Hello,

We make spraying equipment and sell it through farm dealers to growers and spraying contractors. They ask for a battery-powered quadcopter that sprays crops where the ground is too wet or too steep for a tractor. Please design one. We plan on 2,400 a year.

It should carry 20 litres (20 kg) of water-based spray and hover fully loaded for 12 minutes. With its battery, but without liquid, it should weigh 28 kg. Full thrust should be at least 1.8 times the loaded weight, for gusts. Our dealers' chargers serve 14-cell packs of 51.8 V nominal, so it has to run on those. It should deliver 5 L/min in fine droplets, also with powders in suspension, which block fine spray tips.

One person must be able to renew liquid and energy between flights without tools. On the road it travels in a pickup, packed by hand with the propellers still on. Packed, it may take up 1.3 by 1.0 m of floor. Packed or ready to fly, it may stand 0.9 m high.

Field tracks slope by up to 15 degrees, and it must stand on them full. Landings jolt it with up to 3 g. It works in dust and in its own spray, and is rinsed every evening. It must hold its height over the crop, notice obstacles ahead and show the pilot the view forward.

We have a machine shop, a sheet-metal and welding shop, presses and an assembly hall. Our regular suppliers cover plastics, castings, forgings, rubber, composites, springs, gears, surface treatment and electronics.

Regards,
Product management

**Design reasoning**

**What fifty kilograms in the air asks for**

My mass estimate is 31.1 kg without liquid, so 51.1 kg loaded. That is 501 N, or 125 N a rotor. I size each arm for 265 N, taken as the full thrust of one rotor. A 3 g landing puts 51.1 × 9.81 × 3 / 4 = 376 N on each leg, and twice that if one skid lands first, for which the legs must still be worked out. On the rebound a full tank of 21.6 kg pulls upward with 636 N.

**Hanging the tank between two rails**

The tank is 565 mm tall from its feet to its cap. Standing on a frame 506 mm high, it would reach 1,071 mm, well over the limit. Slung wholly under the frame, it would not clear the ground. So it drops between two rails and hangs on its shoulders, and the cap ends at about 767 mm.

The rails are 40 × 60 mm extrusions in 6061-T6. Their walls are 4 mm where screws hold and 1.5 mm between. Avionics sit ahead of the tank, the battery behind it. The skids stand 518 mm apart. Even with the centre of mass at arm height, the machine tips only at atan(259/476) = 29 degrees.

**Folding four arms past each other**

From fold to lamp an arm measures about 646 mm. Folded straight down from 476 mm it would strike the ground. Folded flat, front and rear arms would meet beside the rails. I lean the hinge pins by 12.5 degrees, so the front arms rise as they swing back and the rear ones sink as they swing forward. The rear roots are the front ones turned over.

Each arm turns 138 degrees and snaps into a TPU clip whose 35 mm throat holds the 40 mm tube. The propeller blades pivot and stay on. The rear blades lie 36 degrees off their arms to clear the front sleeves, which makes the packed machine about 1.13 m wide.

**The lock that carries the lift**

Full thrust bends the fold with 265 N × 0.581 m = 154 N m. The hinge pin and a swing bolt opposite it share this, about 21.5 mm below the contact at the top. Each pulls 154 / (2 × 0.0215) = 3.6 kN, or 98 MPa in the M8 bolt. A captive hand nut draws the fold tight. The split stays 0.5 mm open on that side, so the nut also takes up hinge play.

At the sleeve's mouth the 40 × 37 mm carbon tube sees 128 N m on 1,683 mm³, which is 76 MPa. The root would twist on its rail with 265 × 0.455 = 121 N m. Two 6 mm dowels, 49 mm apart, take 2.5 kN each.

**Rotors and their power**

A geared motor could be smaller, but it adds teeth, grease and seals in the spray. I use direct-drive outrunners of 100 rpm/V with 965 mm propellers. Neighbouring propellers clear each other by 1,280 − 965 = 315 mm. A loaded hover takes up to 5 N m, against 5.2 rated and 10 peak. Two 6001 bearings carry the shaft. Full lift loads one with about 1.5 × 265 = 400 N, against a dynamic rating of 5.1 kN. That gives (5.1 / 0.4)³ = 2,070 million turns, or about 7,800 hours at 4,400 rpm, which is ample.

**Getting liquid to the crop**

Hydraulic tips need fine orifices, which powders block. A spinning disc makes its droplets at the rim, so the smallest bore in the nozzle is 2.6 mm, in the check valve. One nozzle hangs under each rotor, in the downwash; a boom would be one more thing to fold. At 1.25 L/min and 8,000 rpm the 84 mm disc needs 0.0208 × 0.042² × 838 = 0.031 N m. Its motor is rated for 0.045, which leaves 0.014 for seal and air drag, still to be measured.

One 5 L/min pump would run at its limit all day. Two run at half of theirs, one for each side.

**Renewing tank and battery**

Tank and battery both drop in from above and latch. A spring latch inside each rail reaches 10 mm over a ledge in the tank's side. On the rebound it takes 320 N at 12 mm at most, which is 12 MPa in its 30 × 8 mm acetal bolt. The operator draws two knobs outward, pulls a self-closing hose coupling, unscrews a sensor plug by hand, and lifts the tank out. The battery stands on two guides and plugs itself onto a blade socket. Two thumb latches hold it.

**Making 2,400 a year**

Rails and arm roots are sawn from extrusions and milled. The rails are drilled alike at both ends, so one part serves either side. The arm sleeves are machined from 7075-T6. Motor mounts, clamp caps, motor bases and bells run to 9,600 each, so they are die-cast in A380 with draft, and only their seats, threads and some holes are cut.

Trays, leg sockets, stalks and nozzle housings are moulded in PA6-GF30, the covers in ASA. The tank is blown in HDPE. Its latch grooves run right through along the mould's pull, so the mould needs no slides. Brackets are laser-cut and bent from 5052 sheet. Each landing bow is one 20 mm tube, bent in the softer T4 temper and then aged to T6.

Frameless motors, speed controllers, pumps, battery, radars, camera, avionics, carbon tubes and blades are bought.

**Leads, hoses and the order of building**

Four motors at 105 A draw 420 A. The battery gives 450 A and its socket carries 500 A, both as peaks. Two 35 mm² leads feed a distribution board in the tail, and a pair of 6 mm² leads runs to each speed controller through rail, root and tube. In the tube, leads and hose lie in a loose coil that gives the slack for folding. Rubber lines the rail windows.

The frame is bolted first, then come the guides, clips, nose tray with pumps, landing gear, tail bay and deck. The finished arms are pinned on, and the covers are screwed down from below. Tank, battery and propellers come last. An arm comes off with its power plug, data plug and push-in hose. A motor comes off whole, by four screws from below and two from above.

**Against the brief**

- 2,400 a year: the processes suit it, but it isn't shown until the milling hours for 9,600 arm roots and 9,600 sleeves are set against the shop's capacity; tooling is not costed.
- 20 litres: not certain. About 20.7 L to the brim leaves little for air, foam or a thicker wall; to be confirmed by filling, and if it falls short, the tank must grow.
- 28 kg: missed, at an estimated 31.1 kg. The battery alone weighs 9 kg and no other piece can cheaply give up the 3.1 kg, so I ask the buyer: which comes first, 28 kg or 12 minutes?
- Thrust of 1.8 times the weight: to be tested. Lift grows with torque, and the motors' peak is twice what a loaded hover takes, so I expect about 2.0.
- 12 minutes: missed with this pack. At 28 A a motor and 115 A in all, 28 Ah last 14.6 minutes. That asks for 125 N from 1,450 W, where an ideal rotor needs 1,060 W. At 60 % overall efficiency the pack is empty at 12 minutes, and if a hover really takes 5 N m, sooner. With a fifth of the charge kept for landing, even the 14.6 minutes shrink to 11.7. The pack must therefore grow, at 0.32 kg for each Ah, once a rotor on a test stand shows its real draw; the motors may have to grow with it.
- 51.8 V, 14 cells: met.
- 5 L/min: the pumps are rated for twice that; flow through the whole line is to be tested.
- Fine droplets and powders: to be tested, also for how soon the 80-mesh strainer in the tank clogs.
- Liquid and energy without tools: met, as knobs, plugs and latches all work by hand. By one person: not shown, because a full tank of 21.6 kg must rise 506 − 202 = 304 mm at arm's length to clear the rails. If trials show that to be too much, it has to be filled in place through its cap.
- Packed by hand, propellers on: the size is met, about 1.13 × 0.87 m. By hand is missed, because fingers give a lock nut only 2 of the 10.2 N m that it needs.
- Height of 0.9 m: met, 0.77 m ready to fly and about 0.80 m packed.
- 15-degree slope: met, 29 degrees.
- 3 g landings, dust, spray and rinsing: to be tested. The nose cover only sheds spray, so the units under it are sealed ones.
- Height holding, obstacles and view: two radars and a camera are fitted; to be tested in flight.

Some weak spots stay open. About 2 N m by hand preloads the lock bolt with 1.25 kN at most, as its locking patch takes a part, while a loaded hover pulls 1.7 kN. The fold may therefore work slightly, and needs a fatigue test. That could drop the machine. The split closes 26 mm from the bolt and 46 mm from the pin, so to hold the pin's side at full thrust too, the bolt must pull 3.6 × 46 / 26 = 6.4 kN, or 175 MPa. The nut needs a captive ratchet lever for at least 2 × 6.4 / 1.25 = 10.2 N m, since the sleeve lets no plain lever go round. Hover torque is close to the motor's rating, so the test stand must also show the winding's temperature; if it runs too hot, a larger motor is needed. The blown tank thins under the filler's shoulder, and the parison must be programmed to leave 2 mm round the latch grooves. The arm leads have no fuses of their own, so that a blown fuse cannot stop a rotor in flight. Before release, the battery's protection board must be shown to cut a short before a 6 mm² lead burns.

Open points, not yet in the model that follows:

- Lever on the lock nuts: holds up the release. Its ratchet has to fit into the 12.5 mm between the bolt's axis and the sleeve, and the lever has to stay clear as the arm folds.
- Larger pack: holds up the release.
- Weight: waits for the buyer's answer. A larger pack adds to the miss; if 28 kg comes first, the pack must shrink instead.

design.py (build123d, millimetres) builds the pieces and their assembly, and ends with product, the parts list, where each made piece names the folder of its shop programs. Its other words: bodies: what moves as one, the first standing still; joins: how the copies of a body hold; joints: a tree, each at 0 in the pose drawn; stops: copies that meet at the end of a range; cables: drawn only; order: each copy with the way it comes from, and how far; show: about six seconds of the product at work; carries: the load of its use; yearly: how many are made in a year; spec: the ratings, loads, sizes and flows of such a product; drives: what moves each axis; tools: tool points with their payload; balances: it walks, flies, swims or balances; tolerances: datums, sizes and fits that matter, by piece. Part 1 of 5:

FILE: design.py
"""Crop-spraying quadcopter: 20 litre drop-in tank, four folding arms, four centrifugal nozzles. The nose points to -Y, the left side is +X."""

import math
from functools import cache

from build123d import *


# ---- Layout
WHEELBASE = 1810
ROTOR_R = WHEELBASE / 2
ARM_Z = 476  # height of the arm axes and of the middle of the rails
ARMS = {"front left": (1, -1), "front right": (-1, -1), "rear left": (1, 1), "rear right": (-1, 1)}
SIDES = (1, -1)
DRAFT = 1
TAP_DRILL = {3: 2.5, 4: 3.3, 5: 4.2, 6: 5, 8: 6.8}
PITCH = {3: 0.5, 4: 0.7, 5: 0.8, 6: 1, 8: 1.25}
CLEAR = {3: 3.4, 4: 4.5, 5: 5.5, 6: 6.6}

# ---- Centre frame
RAIL_W, RAIL_H, RAIL_L, RAIL_R = 40, 60, 464, 2
RAIL_WALL, RAIL_WEB, RAIL_WEB_H = 4, 1.5, 32  # walls one M4 thick wherever screws hold, thin webs between
RAIL_OUT = 178
RAIL_IN = RAIL_OUT - RAIL_W
RAIL_X = RAIL_OUT - RAIL_W / 2
RAIL_TOP, RAIL_UNDER = ARM_Z + RAIL_H / 2, ARM_Z - RAIL_H / 2
RAIL_ROW = 19.5  # screw rows above and below the middle of a rail
WINDOW_Y, WINDOW_L, WINDOW_H, WINDOW_R = 180, 52, 34, 8  # cable way through both rail walls
ROOT_BOLTS = [(y, z) for y in (168, 202) for z in (24.5, -24.5)]
ROOT_DOWELS, DOWEL_D, DOWEL_L, DOWEL_DEPTH = [(185, z) for z in (24.5, -24.5)], 6, 12, 8
PRESS_FIT, SLIP_FIT = -0.02, 0.02  # reamed holes for m6 dowels
EDGING_T, EDGING_LIP, EDGING_L = 1, 2, 2.5  # rubber edging in the rails' windows
END_Y, END_T, END_BOLT_Z, END_BOLT_DEPTH, ACCESS_D = 225, 10, 21.5, 15, 9  # outer face, plate and bolts of an end frame
END_WINDOW_X, END_WINDOW_W, END_WINDOW_H = 80, 64, 44
DIVIDER_T, DIVIDER_H, DIVIDER_LEG, DIVIDER_HOLE = 2, 56, 26, 16
DIVIDERS = [(74, 1), (-103, -1)]  # face toward the tank, and the way the legs point
GUIDE_Y, GUIDE_W, GUIDE_DEPTH, GUIDE_PITCH, GUIDE_FLOOR = 128, 40, 33, 18, 3
GUIDE_PLAY, GUIDE_LEAD, GUIDE_LEAD_H = 0.5, 5, 10  # play and entry chamfer of the battery in its guides
GUIDE_SCREWS = [(y * GUIDE_PITCH / 2, z * RAIL_ROW) for y in SIDES for z in SIDES]
DECK_SCREWS_Y, TRAY_SCREWS_Y = (140, 216), (186, 220)
DECK_SCREWS_X = 42  # on the front end frame

# ---- Arm fold, left hand. X runs along the arm from the split, Y toward the pin. Split and pin lean outward, so that
# the front arms rise into the upper clips and the rear arms, whose folds are turned over, sink into the lower ones.
FOLD_R, FOLD_LEAN, FOLD_ANGLE = 324, 12.5, 138
PIN_Y, PIN_D, PIN_THREAD, KNUCKLE_R = 36, 8, 11, 9
TONGUE, FORK_IN, FORK_OUT = 12, 13, 22.5  # half widths along the pin
NOTCH_DEPTH, TONGUE_DEPTH, CHEEK_Y, FOLD_CORNER, FORK_RIB, TONGUE_RIB = 12, 14.5, 25, 3.2, (10, 25), 14.5
BUSH_D, BUSH_L = 10, 9
ROOT_W, ROOT_CHAMFER, ROOT_BOLT_DEPTH = 56, 8, 14
ROOT_VOID = [(24, -20, 6), (24, 20, 6), (-23, 20, 6), (-23, -20, 6)]
ROOT_FOOT = RAIL_OUT * math.sqrt(2) - FOLD_R  # where the arm axis meets the rail
GUSSET = [(-17, 46), (-52, ROOT_W / 2, 9), (-112, ROOT_W / 2)]
# The lock is a swing bolt opposite the pin. Its knurled nut draws the fold tight, and must be backed off 3 mm to pass the lip of the lug
LOCK_X, LOCK_Y, LOCK_D, LOCK_BOLT_L, LOCK_EYE_D, LOCK_EYE_W, LOCK_SWING = -13, -36, 8, 50, 18, 9, 45  # DIN 444 M8: 98 MPa under the 3.6 kN of full thrust
LOCK_OUT, LOCK_BOSS, LOCK_PLAY, LOCK_PIN_L = -48.5, (-14, 20), 0.5, 32
CLOSING_GAP, CLOSING_Y = 0.5, -10  # the split stays open on the lock's side, so that the nut takes up the play of the hinge too
LUG_T, LUG_SLOT, LUG_LIP, LUG_LIP_Y, LUG_LIP_ANGLE, LUG_R, FLAT_Y = 12, 8.4, 3, -45.8, 60, 5.2, -23.5
LOCK_NUT_D, LOCK_NUT_L, LOCK_NOSE_D, LOCK_NOSE_L, LOCK_TAIL_D, LOCK_TURNS, EAR_SLANT = 24, 25, 16, 4, 14, 5, 10
SLEEVE_D, SLEEVE_L, SLEEVE_NOSE, SLEEVE_NOSE_D, SLEEVE_CORE, SLEEVE_SEAT = 52, 98, 14, 45, 37, 10
EAR_TOP, EAR_UNDER, EAR_OUT, EAR_SCREW_Y, EAR_SCREWS_X = 10, -14, -34.5, -29.5, (52, 75)
SLIT_Z, SLIT_W, SLIT_FROM, SLIT_SAW, SLIT_IN = 3, 1.5, 52, 63, -17
PAD_Y, PAD_SCREWS_X = 29, (42, 70)
TUBE_D, TUBE_BORE, TUBE_L = 40, 37, 620
SLEEVE_PLAY = 0.1  # of the sleeve's bore over the tube, whose end slides past the slit to its seat
TUBE_FROM = FOLD_R + SLEEVE_SEAT
ANTENNA_X, ANTENNA_Y, ANTENNA_D, ANTENNA_H, WHIP_L = 200, 190, 24, 76, 135

# ---- Stowage clips
CLIP_Y, CLIP_T, CLIP_WEB, CLIP_FOOT, CLIP_FOOT_W, CLIP_FOOT_H, CLIP_PITCH = 116, 16, 3, 4, 42, 54, 30
CLIP_SCREWS = [(y * CLIP_PITCH / 2, z * RAIL_ROW) for y in SIDES for z in SIDES]
CLIP_OUTLINE = [(2, -24), (20, -18, 10), (95, 82, 10), (124, 90, 3), (128, 161, 4), (76, 161, 22), (12, 52, 20), (2, 25)]
CLIP_POCKETS = [[(6, -18), (17, -14), (37, 15), (10, 35), (6, 25)], [(39, 18), (57, 43), (24, 63), (12, 38)], [(59, 46), (75, 68), (41, 90), (26, 66)], [(77, 71), (89, 86), (86, 100), (57, 115), (43, 93)], [(86, 104), (82, 118), (81, 132), (74, 141), (59, 118)],
                [(82, 137), (94, 146), (94, 157), (85, 156), (76, 144)], [(97, 149), (122, 149), (123, 157), (97, 157)], [(93, 86), (114, 91), (100, 94), (90, 101)]]
CLIP_THROAT, CLIP_THROAT_X, CLIP_LEAD, CLIP_MOUTH_ANGLE = 35, 12, 30, -8  # each jaw reaches 2.5 mm over the tube, and has a lead-in

# ---- Propulsion. The origin lies on the arm axis under the rotor, X points outward.
POD_X, POD_W, POD_R, POD_UNDER, POD_FLOOR, POD_TOP, POD_WALL = (-98, 42), 66, 12, 22, 25, 44, 2.5
SADDLE_X, SADDLE_R, CLAMP_GAP, CLAMP_EAR = (-45, 39), 24.5, 0.75, 9
CLAMP_SCREWS = [(32 * x, 26 * y) for x in SIDES for y in SIDES]
BASE_SCREWS, BASE_SCREW_Z, BASE_BOSS_TOP = [(23 * x, 28.5 * y) for x in SIDES for y in SIDES], 20, 50  # from below, so that the motor comes off whole
LID_SCREWS = [(-81, 26.5 * y) for y in SIDES]
DRAIN_D, POD_DRAIN_Z = 3, 15.5
LEAD_SLOT_X, LEAD_SLOT_L, LEAD_SLOT_W = -31, 24, 20
SIDE_SCREW_Z, SIDE_SCREW_Y = -6, 28
BASE_T, HUMP_X, HUMP_L, HUMP_W, HUMP_TOP = 3, -80, 32, 40, 59
PHASE_X, PHASE_PITCH, BULLET_D, BULLET_L = -40, 7.5, 5.5, 12
BEARING_BORE, BEARING_D, BEARING_W = 12, 28, 8  # ISO 15 size 6001
SHAFT_D, SHAFT_BAND, HUB_BORE = BEARING_BORE + 0.005, 0.004, BEARING_D - 0.02  # seats k5 and N6; both rings are pressed, so the bearings have C3 clearance
BEARINGS_Z = (POD_TOP, 69)
BEARING_TOP = BEARINGS_Z[1] + BEARING_W
SPACER_L = BEARINGS_Z[1] - BEARINGS_Z[0] - BEARING_W
HUB_D, HUB_LIP_D, HUB_TOP = 36, 24, 79
STATOR_D, STATOR_H, STATOR_Z, STATOR_TEETH, MAGNETS, AIR_GAP = 96, 20, 55, 36, 42, 0.5
BELL_D, RING_BORE, RING_Z, BELL_Z, BELL_TOP, BELL_WINDOWS, SPIGOT_H = 105, 101, 50, 80, 88, 12, 3.5
BELL_UNDER = [(24, BELL_TOP - 3), (48.5, BELL_Z + 0.6)]
SHAFT_FOOT, SHAFT_HEAD_D, SHAFT_HEAD_H, RETAINER_D, RETAINER_T = POD_TOP + 0.4, 16, 4, 17, 2.5
PROP_SCREWS = [(11 * x, 11 * y) for x in SIDES for y in SIDES]
PROP_D, PROP_TURN, PIVOT_X, PIVOT_D, PIVOT_SINK = 965, 2, 36, 8, 2.5
PIVOT_RELIEF_D, PIVOT_RELIEF = 6.2, 1.2  # room for the blade bolt's unthreaded neck
PROP_HUB_L, PROP_HUB_W, PROP_HUB_R, PROP_HUB_T, PROP_BLOCK, PROP_PLATE_T = 100, 32, 12, 12, 22, 4
BLADE_ROOT_R, BLADE_ROOT_T, BLADE_WASHER_T = 13, 9, 1
WAVE_GAP = 0.7  # room for a DIN 137 wave washer, which gives the blade its friction
PROP_BLOCK_H = PROP_HUB_T + BLADE_ROOT_T + 2 * BLADE_WASHER_T + WAVE_GAP
BLADE_Z = BELL_TOP + PROP_HUB_T + BLADE_WASHER_T + BLADE_ROOT_T / 2
BLADE_BOLT_GRIP, BLADE_BOLT_THREAD, BLADE_BOLT_HEAD = PROP_BLOCK_H + PROP_PLATE_T - PROP_HUB_T + PIVOT_SINK, PROP_HUB_T - PIVOT_SINK, (13, 4)
BLADE_NECK = 24
# Blade sections: distance from the pivot, leading edge, chord, pitch angle, thickness, height of the leading edge
BLADE_ROWS = [(BLADE_NECK - 2, 12, 24, 0, 8, 0), (45, 16, 46, 14, 8, 4), (78, 20, 78, 19, 8, 7), (130, 20, 73, 16, 7, 7), (230, 18, 58, 12, 5.5, 7), (340, 15, 42, 9, 4, 7), (PROP_D / 2 - PIVOT_X, 12, 25, 7, 2.5, 8)]
LAMP_X, LAMP_L, LAMP_D = 42.5, 22, 46

# ---- Nozzles. STALK_Z and NOZZLE_Z are measured from the arm axis, the heights within the nozzle from NOZZLE_Z.
STALK_X, STALK_Z, STALK_L, STALK_D, STALK_FLANGE, STALK_FLANGE_T, STALK_NECK = -16, -28, 138, 21, 48, 4, 31
STALK_SCREWS = [(18.5 * x, 18.5 * y) for x in SIDES for y in SIDES]
STALK_SKIRT_D, STALK_SKIRT_H = 48, 8
NOZZLE_Z = STALK_Z - STALK_L
NOZZLE_D, NOZZLE_DEPTH, NOZZLE_FLOOR, SHROUD_D, SHROUD_DROP = 43, 35.5, 2.5, 88, 49
FEED_R, FEED_TOP, NOZZLE_MOTOR_D, NOZZLE_MOTOR_L, NOZZLE_MOTOR_SCREWS = 15.2, -26, 22, 28, 7.5
NOZZLE_MOTOR_Z, NOZZLE_DRAINS = 2 - NOZZLE_DEPTH, [(-13.5, 7 * y) for y in SIDES]  # the motor stands above a drained floor
LIP_SEAL, SHAFT_TUBE_END = (5, 9, 2), -47  # shaft, seat and width of the lip seal; the tube round the shaft ends just over the disc's hub
DISC_D, DISC_DROP, DISC_WELL, DISC_RISE, DISC_HUB_H, DISC_RIBS, DISC_FLAT = 84, 59, 20, 5.5, 11, 24, 1.5

# ---- Covers and trays. A facet is a plane through three points of the left side.
COVER_WALL, COVER_EDGE, COVER_STEP_Y, COVER_STEP_Z, HUMP_BLEND = 2.5, 9, 234, RAIL_TOP + 3, 5
TRAY_T, GASKET_T, GASKET_GAP, GASKET_W = 2.5, 2, 1.5, 4
NOSE_FLOOR, TAIL_FLOOR = RAIL_UNDER, 463
NOSE_PLAN = [(177, -114), (177, -256), (152, -302), (114, -327), (40, -345)]
NOSE_FACETS = [[(177, -114, 539), (177, -240, 539), (65, -114, 582)], [(175, -245, 538), (115, -325, 511), (65, -238, 582)], [(115, -325, 511), (55, -341, 519), (65, -238, 582)], [(0, 0, 588), (9, 0, 588), (0, 9, 588)]]
HUMP_PLAN = [(76, -114), (76, -255), (55, -348)]
HUMP_FACETS = [[(0, 0, 613), (9, 0, 613), (0, 9, 613)], [(38, -114, 617), (38, -231, 617), (70, -114, 577)], [(0, -231, 614), (9, -231, 614), (0, -304, 582)], [(0, -304, 582), (9, -304, 582), (0, -346, 555)], [(38, -236, 615), (42, -340, 559), (68, -275, 560)]]
TAIL_PLAN = [(177, 176), (177, 286), (163, 314), (134, 328)]
TAIL_FACETS = [[(0, 0, 560), (9, 0, 560), (0, 9, 560)], [(0, 236, 560), (9, 236, 560), (0, 328, 543)], [(177, 176, 548), (177, 300, 540), (160, 176, 561)]]
TAIL_NOTCH_W, TAIL_NOTCH_Y = 152, 224
BULKHEAD_Y, BULKHEAD_Z, TAIL_DRAIN = 227, 501, (100, 240, 4)  # front wall and drains of the power bay
PANEL_W, PANEL_R, NOSE_PANEL_Z, TAIL_PANEL_Z = 90, 16, 539, 535
NOSE_POSTS, TAIL_POSTS = [(115, -135, 543), (143, -262, 518)], [(150, 260, 536), (128, 298, 530)]
STATUS_Z, STATUS_W = 492, 35
TAIL_WALL_TOP, TAIL_WALL_SCREWS, SOCKET_SCREWS = 484, [(121, 474), (32, 474)], [(32, 496)]
DECK_T, DECK_HOLE_D, DECK_FLANGE_HALF, DECK_FLANGE_H = 2, 20, 130, 20
DECK_OUTLINE = [(168, -112, 3), (168, -228, 6), (100, -236, 12), (50, -286, 12)]
DECK_WINDOWS = [(62, -180, 26, 44)]
TEE_X, TEE_Y, GROMMET_X, GROMMET_Y = 30, -150, 66, -171  # hose tees and lead holes in the nose tray
NOSE_LEAD_HOLE = (0, -246)

# ---- Power
BATTERY_W, BATTERY_Y, BATTERY_Z, BATTERY_SEAM, BATTERY_NOSE = 230, (84, 172), (286, 606), 552, 206
HANDLE_SCREWS = (69, -69)
GRIP_WELL = (108, 68, 26)  # finger room under the handle, 32 mm clear
LATCH_PITCH, LATCH_BOLT, LATCH_Z, LATCH_BITE, LATCH_TRAVEL = 24, 10, 13, 7, 8  # a spring latch on each rail holds the battery down
BLADE_W, BLADE_T, BLADE_L, BLADE_FLOAT = 60, 10, 19, 1.5  # the socket clears the blade by more than the guides' play
SOCKET_W, SOCKET_Y, SOCKET_Z = 90, 180, 462
BOARD_W, BOARD_D, BOARD_T, BOARD_Y, BOARD_Z = 216, 56, 2, 284, TAIL_FLOOR + 7
BOARD_SCREWS = [(102 * x, 21) for x in SIDES] + [(38 * x, -21) for x in SIDES]
PLUGS_X, PLUG_Y, PLUG_PITCH, PLUG_HOLE, PLUG_L, PLUG_H = {"front": 62, "rear": 90}, -14, 14, 5.5, 40, 13
FEED_HOLE, FEED_PADS, BRANCH_PADS = 8, [(12, -8), (-12, -8)], {"left pump": (66, 19), "right pump": (-66, 19), "avionics": (24, 19)}
TERMINAL_H, LUG_PALM, LUG_REACH, LUG_BARREL = 12, 2.5, 28, 12
BRANCH_PLUG_H, BRANCH_PITCH, BRANCH_HOLE = 20, 5, 1.9  # XT30
WINDOW_SEAL_T, BRANCH_LANES, BRANCH_Z = 4, ((66, 5), (57, 4)), ARM_Z + 13  # place and size of the thin leads in the end frame's windows
SEAL_SLIT = 0.1  # knife cut from the edge of the window seal through each row of holes; the window squeezes it shut

# ---- Tank
TANK_Y, TANK_WALL, TANK_BLEND = -14, 2.5, 3
TANK_TOP = dict(half=183, long=90, z=(RAIL_TOP, 672), corner=26, crown=22, heel=8, edge=9)
TANK_LOW = dict(half=136, long=86.5, z=(258, 540), corner=8, crown=0, heel=6, edge=16)
SUMP_Z, SUMP_W, SUMP_L = 218, 74, 76
HANDLE = [(72, 650), (21, 715, 22), (-101, 715, 22), (-144, 650)]
HANDLE_W, HANDLE_H = 34, 27
TANK_RIBS_Z, TANK_RIB_L, TANK_RIB_R, TANK_RIB_DEPTH = (305, 360, 415), 214, 13, 10  # they keep a full tank's panels from bulging
SCOOP_Z, SCOOP_D, SCOOP_FLOOR_D, SCOOP_DEPTH = 578, 100, 76, 6  # dished hand hold opposite the filler
NECK_TILT, NECK_D, NECK_MOUTH, NECK_DEPTH = 33, 106, (158, 722), 102
NECK_THREAD, NECK_PITCH, THREAD_DEPTH, THREAD_GROOVE, THREAD_PLAY = 14, 6, 2, 3.15, 0.3  # coarse square thread
NECK_RING, NECK_SKIRT, NECK_SPIGOT_D, NECK_BORE = 24, 8, 101, [(49.6, 0), (49.55, -3), (48.6, -3), (48.4, -24)]  # threaded ring under the cap, with a ledge for the screen
CAP_D, CAP_H, CAP_GRIP, CAP_WALL, CAP_BAR_W, CAP_BAR_H, SEAL_T, SEAL_GAP = 130, 30, 12, 2.5, 18, 11, 2.5, 2
FEET = [(97 * x, TANK_Y + 45 * y) for x in SIDES for y in SIDES]
FOOT_D, FOOT_TIP_D, FOOT_Z = 35, 29, 202
PORT_D, PORT_Z, PORT_THREAD, PORT_PITCH, PORT_FLANGE, PORT_L, OUTLET_PITCH = 20, 240, 16, 1.5, 3, 8, 18  # threaded ports, and the outlet's height in the sump
LEVEL_X, LEVEL_Y, LEVEL_REACH = 32, -56, 12  # the level switch stands in the floor ahead of the sump, and trips while the outlet is still covered
# A mortise latch lies in the middle of each rail, held by the rail screw; its bolt reaches over the ledge of a groove in the tank's side
MORTISE_Z, MORTISE_W, MORTISE_H, MORTISE_R, MORTISE_PLAY = ARM_Z - RAIL_ROW, 36, 12, 3, 0.3  # the latch's case, and its play in the rail
MORTISE_L, MORTISE_BACK, MORTISE_BOSS_W, MORTISE_BOSS_L = RAIL_W - RAIL_WALL, 2, 10, 7  # the boss holds the insert for the rail screw
CATCH_W, CATCH_T, CATCH_LEAD, CATCH_TRAVEL, CATCH_LUG = 30, 8, 30, 12, 8  # the latch's bolt; drawn back, it is flush with the rail
KNOB_X, KNOB_D, KNOB_H, KNOB_STEM_D, KNOB_STEM_L, KNOB_THREAD = 12, 12, 9, 6, 5.5, 8  # under the rail, from its inner face
GROOVE_DEPTH, GROOVE_H, GROOVE_EDGE, LEDGE_PLAY = 14, 12, 5, 1.5  # behind the rails

# ---- Landing gear
SKID_X, SKID_Z, SKID_D, SKID_WALL = 259, 18, 20, 1.5
LEG_LEAN, LEG_ANGLE, LEG_CORNER, LEG_BEND, LEG_L = 13, 60, 384, 55, 496  # leg lengths count from where leg and skid would meet
FOAM_D, FOAM_FROM, FOAM_UP = 36, 253, 126
COLLAR_Y, COLLAR_D, COLLAR_L = 200, 33, 20
BRACE_UP, BRACE_D, BRACE_WALL, BRACE_GAP, TEE_L, TEE_BOLT_X = 278, 16, 1, 14, 46, 32
SOCKET_DEPTH, SOCKET_BOLT, SOCKET_PAD, SOCKET_FLANGE_T = 30, 20, 13.2, 4
SOCKET_FLANGE = [(138, 99, 5), (177, 99, 6), (181, 128, 20), (177, 148, 12), (152, 167, 6), (138, 167, 5)]
SOCKET_SCREWS_XY = [(146, 107), (169, 107), (145, 159)]
SOCKET_RIBS, SOCKET_RIB_T = [(157.5, 102, -10), (141, 145, -14), (157, 162, -27)], 3.2  # end on the flange, and foot on the socket

# ---- Under the nose
CARRIER_T, CARRIER_HALF, CARRIER_Y, CARRIER_DROP = 2, 136, (-186, -272), 70
CARRIER_Z = NOSE_FLOOR - TRAY_T
PUMP_X, PUMP_Y, PUMP_Z, MOUNT_H = 94, -230, 378, 25
PUMP_FEET = [(28 * x, 24 * y) for x in SIDES for y in SIDES]
PUMP_FOOT_Z = CARRIER_Z - CARRIER_T - MOUNT_H
METER_X, METER_Y, METER_DROP, METER_PITCH = 30, -208, 15, 18
BARB_D = 6  # for the 8 x 5.5 delivery hose
CAMERA_Y, CAMERA_Z, TILT_Z, TILT_RANGE, FORK_W, FORK_L, FORK_T, TILT_SLOT_R, FORK_SCREWS = -300, 386, 416, 60, 34, 30, 2, 10, 8
TILT_HOLE, TILT_SLOT_W = 4.2, 3.2
RADAR_X, RADAR_T, RADAR_TILT, RADAR_FACE, RADAR_PITCH, TERRAIN_Z, TERRAIN_SCREWS = 31, 6, 17, (-42, -4), 44, -32, (-28, 22)


# ---------------------------------------------------------------- Modelling aids
def sin(degrees):
    return math.sin(math.radians(degrees))


def cos(degrees):
    return math.cos(math.radians(degrees))


def tan(degrees):
    return math.tan(math.radians(degrees))


def place(origin, z=(0, 0, 1), x=None):
    return Location(Plane(Vector(origin), x_dir=x, z_dir=z))


def spot(location, x=0, y=0, z=0):
    return (location * Pos(x, y, z)).position


def way(location, x=0, y=0, z=0):
    return spot(location, x, y, z) - location.position


def both_sides(points):
    """A closed outline from the points of its +X half."""
    return [*points, *((-p[0], *p[1:]) for p in reversed(points))]


def corners(points, closed=True):
    """The lines and arcs through points (x, y) or (x, y, corner radius)."""
    marks = []
    for k, p in enumerate(points):
        here = Vector(*p[:2])
        if len(p) < 3 or not p[2]:
            marks.append([here])
            continue
        back, on = ((Vector(*q[:2]) - here).normalized() for q in (points[k - 1], points[(k + 1) % len(points)]))
        half = back.get_angle(on) / 2
        marks.append([here + back * (p[2] / tan(half)), here + (back + on).normalized() * (p[2] / sin(half) - p[2]), here + on * (p[2] / tan(half))])
    edges = []
    for k, mark in enumerate(marks):
        if len(mark) == 3:
            edges.append(Edge.make_three_point_arc(*mark))
        following = marks[(k + 1) % len(marks)][0]
        if (closed or k + 1 < len(marks)) and (following - mark[-1]).length > 1e-4:
            edges.append(Edge.make_line(mark[-1], following))
    return edges


def outline(points, plane=Plane.XY):
    """A sketch face on the plane, facing the way the plane does."""
    area = sum(a[0] * b[1] - b[0] * a[1] for a, b in zip(points, [*points[1:], points[0]]))
    face = Face(Wire(corners(points if area > 0 else points[::-1])))
    return plane.location * face


def oblong(x0, x1, y0, y1, r=0):
    return [(x0, y0, r), (x1, y0, r), (x1, y1, r), (x0, y1, r)]


def level(z):
    return Plane.XY.offset(z)


def turned(profile, mode=Mode.ADD, at=Location()):
    """Revolves a profile of (radius, height) about Z."""
    return revolve(at * outline(profile, Plane.XZ), Axis(at.position, way(at, z=1)), mode=mode)


def boss(x, y, d, z0, z1, draft=0, mode=Mode.ADD):
    """A round boss or hole, d across at z0, that narrows toward z1."""
    return turned([(0, z0), (d / 2, z0), (d / 2 - abs(z1 - z0) * tan(draft), z1), (0, z1)], mode, Pos(x, y))


def block(points, z0, z1, draft=0, mode=Mode.ADD, plane=Plane.XY):
    """An outline at z0, extruded to z1 and narrowing on the way."""
    up = 1 if z1 > z0 else -1
    prism = extrude(outline([(x, up * y, *r) for x, y, *r in points]), abs(z1 - z0), taper=draft, mode=Mode.PRIVATE)
    return add(plane.location * place((0, 0, z0), (0, 0, up), (1, 0, 0)) * prism, mode=mode)


def rod(start, along, d, length, mode=Mode.ADD):
    return turned([(0, 0), (d / 2, 0), (d / 2, length), (0, length)], mode, place(start, along))


def hole(at, along, d, depth):
    return dict(at=tuple(Vector(at)), along=tuple(Vector(along)), d=d, depth=depth)


def tapped(at, along, size, depth):
    """A metric thread; its core hole is drilled three pitches deeper."""
    return dict(hole(at, along, TAP_DRILL[size], depth + 3 * PITCH[size] + 0.3 * size), tap=size, tap_depth=depth)


def drill(holes):
    """Cuts drilled and tapped holes; a depth counts to the drill's point."""
    for h in holes:
        r, thread = h["d"] / 2, h.get("tap_depth", 0)
        mouth = [(h["tap"] / 2, -0.4), (h["tap"] / 2, thread), (r, thread)] if thread else [(r, -0.4)]
        turned([(0, -0.4), *mouth, (r, h["depth"] - r * tan(31)), (0, h["depth"])], Mode.SUBTRACT, place(h["at"], h["along"]))


def grown(core, amount):
    """A convex body grown all round, so that its edges come out rounded."""
    return core.solid().offset_3d([], amount, kind=Kind.ARC)


def inset(points, amount):
    """A convex outline with all its sides moved inward."""
    middle = sum((Vector(*p[:2]) for p in points), Vector()) / len(points)
    moved = []
    for k, p in enumerate(points):
        here = Vector(*p[:2])
        back, on = ((Vector(*q[:2]) - here).normalized() for q in (points[k - 1], points[(k + 1) % len(points)]))
        inward = (back + on).normalized()
        here += inward * math.copysign(amount / sin(back.get_angle(on) / 2), amount * inward.dot(middle - here))
        moved.append((here.X, here.Y))
    return moved


def faceted(plan, z0, z1, facets, edge):
    """The core of a faceted shell: a drafted prism, cut by facets on both sides, all an edge radius under the skin."""
    with BuildPart() as core:
        block(inset(both_sides(plan), edge), z0, z1, DRAFT)
        for facet in facets:
            for side in SIDES:
                a, b, c = (Vector(side * x, y, z) for x, y, z in facet)
                normal = (b - a).cross(c - a).normalized()
                split(bisect_by=Plane(a, z_dir=normal if normal.Z > 0 else -normal).offset(-edge), keep=Keep.BOTTOM)
    return core.part


# ---------------------------------------------------------------- Places
def arm_place(sx, sy):
    """The middle of the aircraft, X along the arm."""
    return place((0, 0, ARM_Z), x=(sx, sy, 0))


def root_place(sx, sy):
    """The split of a fold; the rear roots are the front ones turned over."""
    return place(spot(arm_place(sx, sy), FOLD_R), (0, 0, -sy), (sx, sy, 0))


def fold_place(sx, sy):
    """The split of a fold, Z along its pin."""
    return root_place(sx, sy) * LEAN


def along_pin(sx, sy, x, y, z, flip=1):
    """A place in a fold of either hand; Z points up the pin unless it is flipped."""
    return fold_place(sx, sy) * Pos(x, sx * y, z) * Rot(90 - 90 * flip, 0, 0)


def pod_place(sx, sy):
    return arm_place(sx, sy) * Pos(ROTOR_R, 0, 0)


def bow_place(sx):
    """The middle of a skid: X along it, Y up the plane of its legs."""
    return place((sx * SKID_X, 0, SKID_Z), (sx * cos(LEG_LEAN), 0, sin(LEG_LEAN)), (0, sx, 0))


def leg_place(sx, sy, up):
    """A place on a leg, Z up the leg and X square to its bow."""
    bow = bow_place(sx)
    return place(spot(bow, sx * sy * (LEG_CORNER - up * cos(LEG_ANGLE)), up * sin(LEG_ANGLE)), way(bow, -sx * sy * cos(LEG_ANGLE), sin(LEG_ANGLE)), way(bow, z=1))


def tee_place(sx, sy):
    """Where a brace meets a leg: X along the brace, Z square to both."""
    leg = leg_place(sx, sy, BRACE_UP)
    return place(leg.position, Vector(-sx, 0, 0).cross(way(leg, z=1)), (-sx, 0, 0))


LEAN = Rot(0, FOLD_LEAN, 0)
SPLIT = Plane(LEAN * Plane.YZ.location)
BRACE_X, BRACE_Y, BRACE_Z = leg_place(1, 1, BRACE_UP).position
TEE_LEG = way(tee_place(1, 1).inverse() * leg_place(1, 1, BRACE_UP), z=1)
STOWED = fold_place(1, -1) * Pos(0, PIN_Y) * Rot(0, 0, FOLD_ANGLE) * Pos(0, -PIN_Y) * LEAN.inverse()
STOWED_WAY = way(STOWED, x=1)
CLIP_SEAT = STOWED.position + STOWED_WAY * ((CLIP_Y - STOWED.position.Y) / STOWED_WAY.Y) - Vector(RAIL_OUT, CLIP_Y, ARM_Z)
NECK = place((NECK_MOUTH[0], 0, NECK_MOUTH[1]), (sin(NECK_TILT), 0, cos(NECK_TILT)), (cos(NECK_TILT), 0, -sin(NECK_TILT)))
ACROSS = Plane.YZ  # sketches square to an arm
RADAR = place((0, *RADAR_FACE), (0, -cos(RADAR_TILT), sin(RADAR_TILT)), (1, 0, 0))  # from the front brace


# ---------------------------------------------------------------- Centre frame
RAIL_OUTER_TAPS = [(s * CLIP_Y + y, z) for s in SIDES for y, z in CLIP_SCREWS]
RAIL_INNER_TAPS = sorted({(s * (GUIDE_Y + y), z) for s in SIDES for y, z in GUIDE_SCREWS} | {(s * (y + toward * DIVIDER_HOLE), z * RAIL_ROW) for y, toward in DIVIDERS for s in SIDES for z in SIDES})
RAIL_BOLT_HOLES = [(s * y, z) for s in SIDES for y, z in ROOT_BOLTS]
RAIL_DOWEL_HOLES = [(s * y, z) for s in SIDES for y, z in ROOT_DOWELS]
RAIL_END_HOLES = [(s * (END_Y - END_T / 2), z * END_BOLT_Z) for s in SIDES for z in SIDES]
RAIL_TOP_TAPS = [(0, s * y) for s in SIDES for y in (GUIDE_Y - LATCH_PITCH / 2, *DECK_SCREWS_Y)]
RAIL_UNDER_TAPS = [(0, s * y) for s in SIDES for y in TRAY_SCREWS_Y] + [(x - RAIL_X, s * y) for s in SIDES for x, y in SOCKET_SCREWS_XY]
RAIL_LATCH_HOLES, RAIL_KNOB_HOLES, KNOB_HOLE_D = [(0, MORTISE_Z - ARM_Z)], [(RAIL_IN + KNOB_X + CATCH_TRAVEL / 2 - RAIL_X, 0)], KNOB_STEM_D + CATCH_TRAVEL + 1


def mortise(grow=0, z=0):
    """The section of a tank latch's case."""
    return oblong(-MORTISE_W / 2 - grow, MORTISE_W / 2 + grow, z - MORTISE_H / 2 - grow, z + MORTISE_H / 2 + grow, MORTISE_R + grow)


RAIL_MORTISE = mortise(MORTISE_PLAY, MORTISE_Z - ARM_Z)


def rail_window(side):
    return oblong(side * WINDOW_Y - WINDOW_L / 2, side * WINDOW_Y + WINDOW_L / 2, -WINDOW_H / 2, WINDOW_H / 2, WINDOW_R)


def rail_section():
    with BuildSketch() as section:
        RectangleRounded(RAIL_W, RAIL_H, RAIL_R)
        Rectangle(RAIL_W - 2 * RAIL_WALL, RAIL_H - 2 * RAIL_WALL, mode=Mode.SUBTRACT)
        RectangleRounded(RAIL_W - 2 * RAIL_WEB, RAIL_WEB_H, 1, mode=Mode.SUBTRACT)
    return section.sketch


def make_side_rail():
    """Hollow extrusion, drilled alike at both ends so that it serves either side; +X faces outward.
    The root bolts clamp through its flanges; the end frame's bolts go in through access holes and clamp the inner wall.
    The tank latch goes in by a mortise in the inner wall, whose upper edge takes its load."""
    outer, inner = Plane.YZ.offset(RAIL_W / 2), Plane.YZ.offset(-RAIL_W / 2)
    with BuildPart() as rail:
        extrude(Plane.XZ.location * rail_section(), RAIL_L / 2, both=True)
        for side in SIDES:
            block(rail_window(side), -RAIL_W, RAIL_W, mode=Mode.SUBTRACT, plane=Plane.YZ)
        block(RAIL_MORTISE, -RAIL_W, 0, mode=Mode.SUBTRACT, plane=Plane.YZ)
        for plane, points, d, depth in ((outer, RAIL_OUTER_TAPS, 4, RAIL_WALL), (inner, RAIL_INNER_TAPS, 4, RAIL_WALL), (outer, RAIL_BOLT_HOLES, CLEAR[5], RAIL_W), (outer, RAIL_END_HOLES, ACCESS_D, RAIL_WALL + 1),
                                        (outer, RAIL_DOWEL_HOLES, DOWEL_D + SLIP_FIT, RAIL_WALL + 1), (inner, RAIL_END_HOLES, CLEAR[5], RAIL_WALL), (level(RAIL_H / 2), RAIL_TOP_TAPS, 4, RAIL_WALL), (level(-RAIL_H / 2), RAIL_UNDER_TAPS, 4, RAIL_WALL),
                                        (outer, RAIL_LATCH_HOLES, CLEAR[4], RAIL_WALL), (level(-RAIL_H / 2), RAIL_KNOB_HOLES, KNOB_HOLE_D, RAIL_WALL)):
            with BuildSketch(plane):
                with Locations(*points):
                    Circle(d / 2)
            extrude(amount=depth, both=True, mode=Mode.SUBTRACT)
    return rail.part


def make_window_edging():
    """Keeps leads and hoses off the edge of a rail's window; Z points out of the rail"""
    def opening(grow):
        return oblong(-WINDOW_L / 2 - grow, WINDOW_L / 2 + grow, -WINDOW_H / 2 - grow, WINDOW_H / 2 + grow, WINDOW_R + grow)
    with BuildPart() as edging:
        block(opening(EDGING_LIP), 0, EDGING_T)
        block(opening(0), 0, -EDGING_L)
        block(opening(-EDGING_T), -EDGING_L, EDGING_T, mode=Mode.SUBTRACT)
    return edging.part


def channel(half, leg, t):
    """The section of a sheet channel, bent on a radius of one thickness: its back on y = 0, its legs toward +Y."""
    return both_sides([(half, 0, 2 * t), (half, leg), (half - t, leg), (half - t, t, t)])


END_TAPS = [(s * x, z - ARM_Z) for s in SIDES for x, z in TAIL_WALL_SCREWS[:1]]
END_HOLES = [(s * x, z - ARM_Z) for s in SIDES for x, z in TAIL_WALL_SCREWS[1:] + SOCKET_SCREWS]
END_WINDOWS = [oblong(x - w / 2, x + w / 2, -END_WINDOW_H / 2, END_WINDOW_H / 2, 8) for x, w in ((END_WINDOW_X, END_WINDOW_W), (-END_WINDOW_X, END_WINDOW_W), (0, END_WINDOW_H))]
END_PLAN = oblong(-RAIL_IN, RAIL_IN, -RAIL_H / 2, RAIL_H / 2)
END_DRILLING = [tapped((s * RAIL_IN, END_T / 2, z * END_BOLT_Z), (-s, 0, 0), 5, END_BOLT_DEPTH) for s in SIDES for z in SIDES] + [
    tapped((x, 0, z), (0, 1, 0), 4, END_T + 1.5) for x, z in END_TAPS] + [hole((x, 0, z), (0, 1, 0), CLEAR[4], END_T + 3) for x, z in END_HOLES] + [
    tapped((s * DECK_SCREWS_X, END_T / 2, RAIL_H / 2), (0, 0, -1), 4, 7) for s in SIDES]


def make_end_frame():
    """Stands between the rails behind the arm roots, and carries the 120 N m with which an arm at full thrust twists its rail."""
    with BuildPart() as frame:
        block(END_PLAN, 0, -END_T, plane=Plane.XZ)
        for window in END_WINDOWS:
            block(window, 0, -END_T, mode=Mode.SUBTRACT, plane=Plane.XZ)
        drill(END_DRILLING)
    return frame.part


PLUG_Z = BOARD_Z + BOARD_T + PLUG_H / 2
WINDOW_SEAL = oblong(-END_WINDOW_W / 2 - 0.3, END_WINDOW_W / 2 + 0.3, -END_WINDOW_H / 2 - 0.3, END_WINDOW_H / 2 + 0.3, 8.3)
WINDOW_SEAL_HOLES = [(x + side * PLUG_PITCH / 2 - END_WINDOW_X, PLUG_Z - ARM_Z, 5.5) for x in PLUGS_X.values() for side in SIDES] + [(x - END_WINDOW_X, BRANCH_Z - ARM_Z, d) for x, d in BRANCH_LANES]
WINDOW_SEAL_SLITS = [(max(x for x, y, _ in WINDOW_SEAL_HOLES if y == z - ARM_Z), z - ARM_Z) for z in (BRANCH_Z, PLUG_Z)]  # each ends in the last hole of its row


def make_window_seal():
    """Shuts a window of the power bay and grips each lead that passes; the leads go in by the slits, with their plugs on"""
    with BuildPart() as seal:
        block(WINDOW_SEAL, 0, WINDOW_SEAL_T)
        for x, y, d in WINDOW_SEAL_HOLES:
            boss(x, y, d, 0, WINDOW_SEAL_T, mode=Mode.SUBTRACT)
        for x, y in WINDOW_SEAL_SLITS:
            block(oblong(-END_WINDOW_W, x, y - SEAL_SLIT / 2, y + SEAL_SLIT / 2), 0, WINDOW_SEAL_T, mode=Mode.SUBTRACT)
    return seal.part


DIVIDER_WINDOW = oblong(-34, 34, -14, 14, 12)


def make_divider():
    """Front and back wall of the tank bay."""
    with BuildPart() as divider:
        block(channel(RAIL_IN, DIVIDER_LEG, DIVIDER_T), -DIVIDER_H / 2, DIVIDER_H / 2)
        for z in SIDES:
            rod((-RAIL_OUT, DIVIDER_HOLE, z * RAIL_ROW), (1, 0, 0), CLEAR[4], 2 * RAIL_OUT, Mode.SUBTRACT)
        block(DIVIDER_WINDOW, -DIVIDER_T, 0, mode=Mode.SUBTRACT, plane=Plane.XZ)
    return divider.part


def make_battery_guide():
    """A ribbed shoe that leads into the battery's side groove and carries its shoulder; Z points into the bay."""
    with BuildPart() as guide:
        plan = oblong(-GUIDE_W / 2, GUIDE_W / 2, -RAIL_H / 2, RAIL_H / 2, 6)
        block(plan, 0, GUIDE_DEPTH, 0.5)
        ledge = GUIDE_DEPTH - GUIDE_LEAD
        block(both_sides([(RAIL_H / 2, 0), (RAIL_H / 2, ledge), (RAIL_H / 2 - GUIDE_LEAD_H, GUIDE_DEPTH)]), -GUIDE_W, GUIDE_W, mode=Mode.INTERSECT, plane=Plane.YZ)
        for y0, y1 in ((-27, -11), (-8, 8), (11, 27)):
            block(oblong(-GUIDE_W / 2 + 3, GUIDE_W / 2 - 3, y0, y1, 2), GUIDE_DEPTH, GUIDE_FLOOR, 0.5, Mode.SUBTRACT)
        for x, y in GUIDE_SCREWS:
            boss(x, y, CLEAR[4], GUIDE_FLOOR, 0, mode=Mode.SUBTRACT)
    return guide.part


CLIP_HOLES = [hole((CLIP_FOOT + 1, y, z), (-1, 0, 0), CLEAR[4], CLIP_FOOT + 4) for y, z in CLIP_SCREWS]
CLIP_SEAT_H, CLIP_THROAT_H = ((size / abs(STOWED_WAY.Y)) for size in (TUBE_D + 0.2, CLIP_THROAT))  # the stowed tube crosses the clip on a slant


def clip_mouth(flare):
    half = CLIP_THROAT_H / 2 + flare
    upper = [(0, half), (CLIP_THROAT_X, half), (CLIP_THROAT_X + 20, half + 20 * tan(CLIP_LEAD))]
    return [*upper, *((x, -y) for x, y in reversed(upper))]


def make_stowage_clip(raw=False):
    """A ribbed bracket of hard elastomer (Shore 60 D) whose jaws snap round a folded arm; X points away from the rail."""
    with BuildPart() as clip:
        for side in SIDES:
            loft([outline(oblong(0, CLIP_FOOT - lean, lean - CLIP_FOOT_H / 2, CLIP_FOOT_H / 2 - lean), Plane.XZ.offset(y)) for y, lean in ((0, -0.15), (side * CLIP_FOOT_W / 2, 0.05))])
            block(CLIP_OUTLINE, 0, side * CLIP_T / 2, DRAFT, plane=Plane.XZ)
        for side in SIDES:
            for pocket in CLIP_POCKETS:
                block([(*p, 1.5) for p in pocket], side * CLIP_T / 2, side * CLIP_WEB / 2, DRAFT, Mode.SUBTRACT, Plane.XZ)
            jaw = Plane.XZ * Pos(CLIP_SEAT.X, CLIP_SEAT.Z) * Rot(0, 0, CLIP_MOUTH_ANGLE)
            flare = CLIP_T / 2 * abs(STOWED_WAY.Z / STOWED_WAY.Y)
            turned([(0, 0), (CLIP_SEAT_H / 2, 0), (CLIP_SEAT_H / 2 + flare, side * CLIP_T / 2), (0, side * CLIP_T / 2)], Mode.SUBTRACT, jaw)
            loft([outline(clip_mouth(f), Plane(jaw).offset(z)) for z, f in ((0, 0), (side * CLIP_T / 2, flare))], mode=Mode.SUBTRACT)
        if not raw:
            drill(CLIP_HOLES)
    return clip.part


# ---------------------------------------------------------------- Arm fold
def cheek_cut(side, half):
    """What is milled off one side of a hinge eye, seen along the arm."""
    return [(CHEEK_Y, side * half, FOLD_CORNER), (60, side * half), (60, side * 40), (CHEEK_Y, side * 40)]


def knuckle(toward):
    """Outline of a hinge eye that stands out along X, from its outer side round to its inner one."""
    tip, edge = toward * KNUCKLE_R, KNUCKLE_R * tan(22.5)
    return [(tip, PIN_Y + KNUCKLE_R, KNUCKLE_R), (tip, PIN_Y - edge, KNUCKLE_R), (toward * edge, PIN_Y - KNUCKLE_R)]


def root_section():
    with BuildSketch() as section:
        x, y, c = ROOT_W / 2, RAIL_H / 2, ROOT_CHAMFER
        add(outline(both_sides([(x - c, -y, 2), (x, c - y, 2), (x, y - c, 2), (x - c, y, 2)])))
        for side in SIDES:
            add(outline(oblong(18, PIN_Y + KNUCKLE_R, side * FORK_RIB[0], side * FORK_RIB[1])))
        add(outline([(-10, LOCK_BOSS[0]), (LOCK_OUT, LOCK_BOSS[0], 3), (LOCK_OUT, LOCK_BOSS[1], 3), (-10, LOCK_BOSS[1])]))
        add(outline(ROOT_VOID), mode=Mode.SUBTRACT)
    return section.sketch


def in_root(x, y, z):
    """A point of the aircraft, in the front left root."""
    return spot(root_place(1, -1).inverse(), x, y, z)


INTO_ROOT = Vector(1, 1, 0).normalized()
ROOT_HOLES = [tapped(in_root(RAIL_OUT, -y, ARM_Z + z), INTO_ROOT, 5, ROOT_BOLT_DEPTH) for y, z in ROOT_BOLTS] + [
    tapped(in_root(ANTENNA_X, -ANTENNA_Y, ARM_Z + side * RAIL_H / 2), (0, 0, -side), 6, 12) for side in SIDES]
ROOT_DOWEL_HOLES = [in_root(RAIL_OUT, -y, ARM_Z + z) for y, z in ROOT_DOWELS]
LOCK_HALF, LOCK_POCKET_Y, LOCK_POCKET_X = LOCK_EYE_W / 2 + LOCK_PLAY, LOCK_Y - LOCK_EYE_D / 2 - LOCK_PLAY, LOCK_X - LOCK_EYE_D / 2 - LOCK_PLAY
LOCK_POCKET = [(-19, LOCK_HALF), (LOCK_POCKET_Y, LOCK_HALF, FOLD_CORNER), (LOCK_POCKET_Y, -LOCK_HALF, FOLD_CORNER), (-19, -LOCK_HALF)]
LOCK_STOP_X = LOCK_X + (LOCK_Y - LOCK_POCKET_Y) / tan(LOCK_SWING) - LOCK_D / 2 / sin(LOCK_SWING)  # the pocket's outer wall stops the open bolt

def make_arm_root_left():
    """Mitred extrusion on the rail: hinge fork on one side, lock on the other, cable way through the middle."""
    with BuildPart() as root:
        extrude(ACROSS.offset(20).location * root_section(), -150)
        split(bisect_by=Plane((ROOT_FOOT, 0, 0), z_dir=INTO_ROOT))
        block([(-CLOSING_GAP, -60), (-CLOSING_GAP, CLOSING_Y), (0, CLOSING_Y), (0, PIN_Y - KNUCKLE_R), *knuckle(1)[::-1], (-1, PIN_Y + KNUCKLE_R), (-1, 60), (40, 60), (40, -60)], -50, 50, mode=Mode.SUBTRACT, plane=Plane(LEAN))
        for side in SIDES:
            block(cheek_cut(side, FORK_OUT), -NOTCH_DEPTH, 20, mode=Mode.SUBTRACT, plane=SPLIT)
        block(oblong(10, 60, -FORK_IN, FORK_IN), -NOTCH_DEPTH, 20, mode=Mode.SUBTRACT, plane=SPLIT)
        block(LOCK_POCKET, LOCK_POCKET_X, 1, mode=Mode.SUBTRACT, plane=SPLIT)
        block(oblong(-60, LOCK_Y, -LOCK_HALF, LOCK_HALF), LOCK_STOP_X, 1, mode=Mode.SUBTRACT, plane=SPLIT)
        block([*GUSSET, (GUSSET[-1][0] - 40, 70), (GUSSET[0][0], 70)], -50, 50, mode=Mode.SUBTRACT)
        rod(spot(LEAN, 0, PIN_Y, -30), way(LEAN, z=1), PIN_D, 60, Mode.SUBTRACT)
        rod(spot(LEAN, LOCK_X, LOCK_Y, -30), way(LEAN, z=1), LOCK_D + PRESS_FIT, 60, Mode.SUBTRACT)
        for at in ROOT_DOWEL_HOLES:
            rod(at - INTO_ROOT, INTO_ROOT, DOWEL_D + PRESS_FIT, DOWEL_DEPTH + 1, Mode.SUBTRACT)
        drill(ROOT_HOLES)
    return root.part


def make_arm_root_right():
    return mirror(make_arm_root_left(), Plane.XZ)


def sleeve_section():
    with BuildSketch() as section:
        Circle(SLEEVE_D / 2)
        add(outline(oblong(0, PIN_Y + KNUCKLE_R, -TONGUE_RIB, TONGUE_RIB)))
        add(outline(oblong(LOCK_OUT, 0, EAR_UNDER, EAR_TOP)))
    return section.sketch


SLEEVE_PAD = [(SLEEVE_L - SLEEVE_NOSE + 2, PAD_Y), (30, PAD_Y, 12), (2, PIN_Y + KNUCKLE_R + 0.5)]
LOCK_NUT_STOP = LUG_T + LOCK_NUT_L + LOCK_TURNS * PITCH[LOCK_D]  # the clamp's ear keeps the loosened nut on its bolt, and slants away to let it swing out
NUT_ROOM = [(LUG_T + LUG_LIP, LOCK_OUT - 3), (LUG_T + LUG_LIP, LUG_LIP_Y - LUG_LIP / tan(LUG_LIP_ANGLE)), (LUG_T, LUG_LIP_Y, LUG_R), (LUG_T, FLAT_Y, LUG_R),
            *((LOCK_NUT_STOP + (LOCK_Y + LOCK_TAIL_D / 2 - y) * tan(EAR_SLANT), y, r) for y, r in ((FLAT_Y, LUG_R), (LOCK_OUT - 3, 0)))]
LUG_FORK = [(LOCK_OUT - 4.5, LUG_SLOT / 2), *((LOCK_Y + LOCK_D / 2, side * LUG_SLOT / 2, LUG_SLOT / 2 - 0.1) for side in SIDES), (LOCK_OUT - 4.5, -LUG_SLOT / 2)]
SLEEVE_EAR = [(LOCK_NUT_STOP - 9, EAR_OUT), (SLEEVE_L - SLEEVE_NOSE + 2, EAR_OUT)]
SLEEVE_TURNED = [(SLEEVE_NOSE_D / 2, SLEEVE_L), (SLEEVE_D / 2 - 0.5, SLEEVE_L - SLEEVE_NOSE + 2), (SLEEVE_D / 2 - 0.5, SLEEVE_L - SLEEVE_NOSE)]
SLEEVE_BORE = [(TUBE_D / 2 + 0.6, SLEEVE_L), *(((TUBE_D + SLEEVE_PLAY) / 2, x) for x in (SLEEVE_L - 1, SLEEVE_SEAT)), (SLEEVE_CORE / 2, SLEEVE_SEAT), (SLEEVE_CORE / 2, -6)]
SLEEVE_HOLES = [tapped((x, PAD_Y, 0), (0, -1, 0), 4, 11) for x in PAD_SCREWS_X]
ALONG_ARM = place((0, 0, 0), (1, 0, 0), (0, 1, 0))


def make_arm_sleeve_left():
    """Slit clamp on the arm tube, with the hinge tongue and the forked lug of the lock."""
    with BuildPart() as sleeve:
        extrude(ACROSS.offset(SLEEVE_L).location * sleeve_section(), -130)
        turned([*SLEEVE_TURNED, (60, SLEEVE_TURNED[-1][1]), (60, SLEEVE_L)], Mode.SUBTRACT, ALONG_ARM)
        turned([*SLEEVE_BORE, (0, SLEEVE_BORE[-1][1]), (0, SLEEVE_L)], Mode.SUBTRACT, ALONG_ARM)
        block([(1, 60), (1, PIN_Y + KNUCKLE_R), *knuckle(-1), (0, PIN_Y - KNUCKLE_R), (0, -60), (-50, -60), (-50, 60)], -50, 50, mode=Mode.SUBTRACT, plane=Plane(LEAN))
        for side in SIDES:
            block(cheek_cut(side, TONGUE), -20, TONGUE_DEPTH, mode=Mode.SUBTRACT, plane=SPLIT)
        rod(spot(LEAN, 0, PIN_Y, -20), way(LEAN, z=1), BUSH_D, 40, Mode.SUBTRACT)
        block(NUT_ROOM, -30, 30, mode=Mode.SUBTRACT, plane=Plane(LEAN))
        block(LUG_FORK, -1, LUG_T + LUG_LIP + 1, mode=Mode.SUBTRACT, plane=SPLIT)
        block([*SLEEVE_PAD, (SLEEVE_PAD[-1][0], 60), (SLEEVE_PAD[0][0], 60)], -20, 20, mode=Mode.SUBTRACT)
        block([*SLEEVE_EAR, (SLEEVE_EAR[-1][0], -60), (SLEEVE_EAR[0][0], -60)], -20, 20, mode=Mode.SUBTRACT)
        block([(SLIT_FROM - SLIT_SAW / 2, SLIT_IN, SLIT_SAW / 2), (SLEEVE_L + 5, SLIT_IN), (SLEEVE_L + 5, -70), (SLIT_FROM - SLIT_SAW / 2, -70)], SLIT_Z - SLIT_W / 2, SLIT_Z + SLIT_W / 2, mode=Mode.SUBTRACT)
        for x in EAR_SCREWS_X:
            boss(x, EAR_SCREW_Y, CLEAR[4], SLIT_Z, EAR_TOP, mode=Mode.SUBTRACT)
            boss(x, EAR_SCREW_Y, 4, EAR_UNDER, SLIT_Z, mode=Mode.SUBTRACT)
        drill(SLEEVE_HOLES)
    return sleeve.part


def make_arm_sleeve_right():
    return mirror(make_arm_sleeve_left(), Plane.XZ)


def make_hinge_bush():
    """Flanged plain bush; the flange lies between tongue and fork."""
    with BuildPart() as bush:
        bore, flange = PIN_D / 2 + 0.03, FORK_IN - TONGUE - 0.05
        turned([(bore, flange), (7.5, flange), (7.5, 0), (BUSH_D / 2 + 0.02, 0), (BUSH_D / 2 + 0.02, 0.5 - BUSH_L), (BUSH_D / 2 - 0.25, -BUSH_L), (bore, -BUSH_L)])
    return bush.part


def make_lock_bolt():
    """Eye bolt with a ball-shaped eye; Z is the axis of its pin, and the shank points along X."""
    with BuildPart() as bolt:
        half, r = LOCK_EYE_W / 2, LOCK_EYE_D / 2
        Sphere(r, rotation=(0, 0, 180))
        block(oblong(-r - 1, r + 1, -r - 1, r + 1), -half, half, mode=Mode.INTERSECT)
        turned([(0, 0), (LOCK_D / 2, 0), (LOCK_D / 2, LOCK_BOLT_L - 1), (LOCK_D / 2 - 1, LOCK_BOLT_L), (0, LOCK_BOLT_L)], at=ALONG_ARM)
        boss(0, 0, LOCK_D + 0.05, -half, half, mode=Mode.SUBTRACT)
    return bolt.part


LOCK_NUT_FRONT = [(LOCK_NOSE_D / 2 - 0.5, 0), (LOCK_NOSE_D / 2, 0.5), (LOCK_NOSE_D / 2, LOCK_NOSE_L), (LOCK_NUT_D / 2 - 1, LOCK_NOSE_L), (LOCK_NUT_D / 2, LOCK_NOSE_L + 1)]
LOCK_NUT_BACK = [(LOCK_NUT_D / 2, LOCK_NUT_L - 5), (LOCK_TAIL_D / 2, LOCK_NUT_L)]


def make_lock_nut():
    """Knurled hand nut; its nose sits behind the lip of the lug."""
    with BuildPart() as hand_nut:
        turned([(LOCK_D / 2, 0), *LOCK_NUT_FRONT, *LOCK_NUT_BACK, (LOCK_D / 2, LOCK_NUT_L)])
    return hand_nut.part


def dowel(d, length):
    with BuildPart() as piece:
        turned([(0, 0), (0.4 * d, 0), (d / 2, 0.1 * d), (d / 2, length - 0.1 * d), (0.4 * d, length), (0, length)])
    return piece.part


def ring(outer, bore, length):
    with BuildPart() as piece:
        turned(oblong(bore / 2, outer / 2, 0, length))
    return piece.part


def make_arm_tube():
    """Roll-wrapped carbon, drilled for the locating screws of either hand of sleeve."""
    tip = ROTOR_R - TUBE_FROM
    with BuildPart() as tube:
        turned(oblong(TUBE_BORE / 2, TUBE_D / 2, 0, TUBE_L), at=ALONG_ARM)
        for x in PAD_SCREWS_X:
            rod((x - SLEEVE_SEAT, -30, 0), (0, 1, 0), 4.2, 60, Mode.SUBTRACT)
        rod((tip + STALK_X, -30, SIDE_SCREW_Z), (0, 1, 0), 4.2, 60, Mode.SUBTRACT)
        block(oblong(tip + LEAD_SLOT_X - LEAD_SLOT_L / 2, tip + LEAD_SLOT_X + LEAD_SLOT_L / 2, -LEAD_SLOT_W / 2, LEAD_SLOT_W / 2, 6), 0, 30, mode=Mode.SUBTRACT)
        boss(tip + STALK_X, 0, 20, -30, 0, mode=Mode.SUBTRACT)
    return tube.part


# ---------------------------------------------------------------- Propulsion
def pod_plan(inward=0):
    return oblong(POD_X[0] + inward, POD_X[1] - inward, -POD_W / 2 + inward, POD_W / 2 - inward, POD_R - inward)


def saddle_plan():
    return oblong(*SADDLE_X, -SADDLE_R, SADDLE_R, 2)


LEAD_SLOT = oblong(LEAD_SLOT_X - LEAD_SLOT_L / 2, LEAD_SLOT_X + LEAD_SLOT_L / 2, -LEAD_SLOT_W / 2, LEAD_SLOT_W / 2, 6)
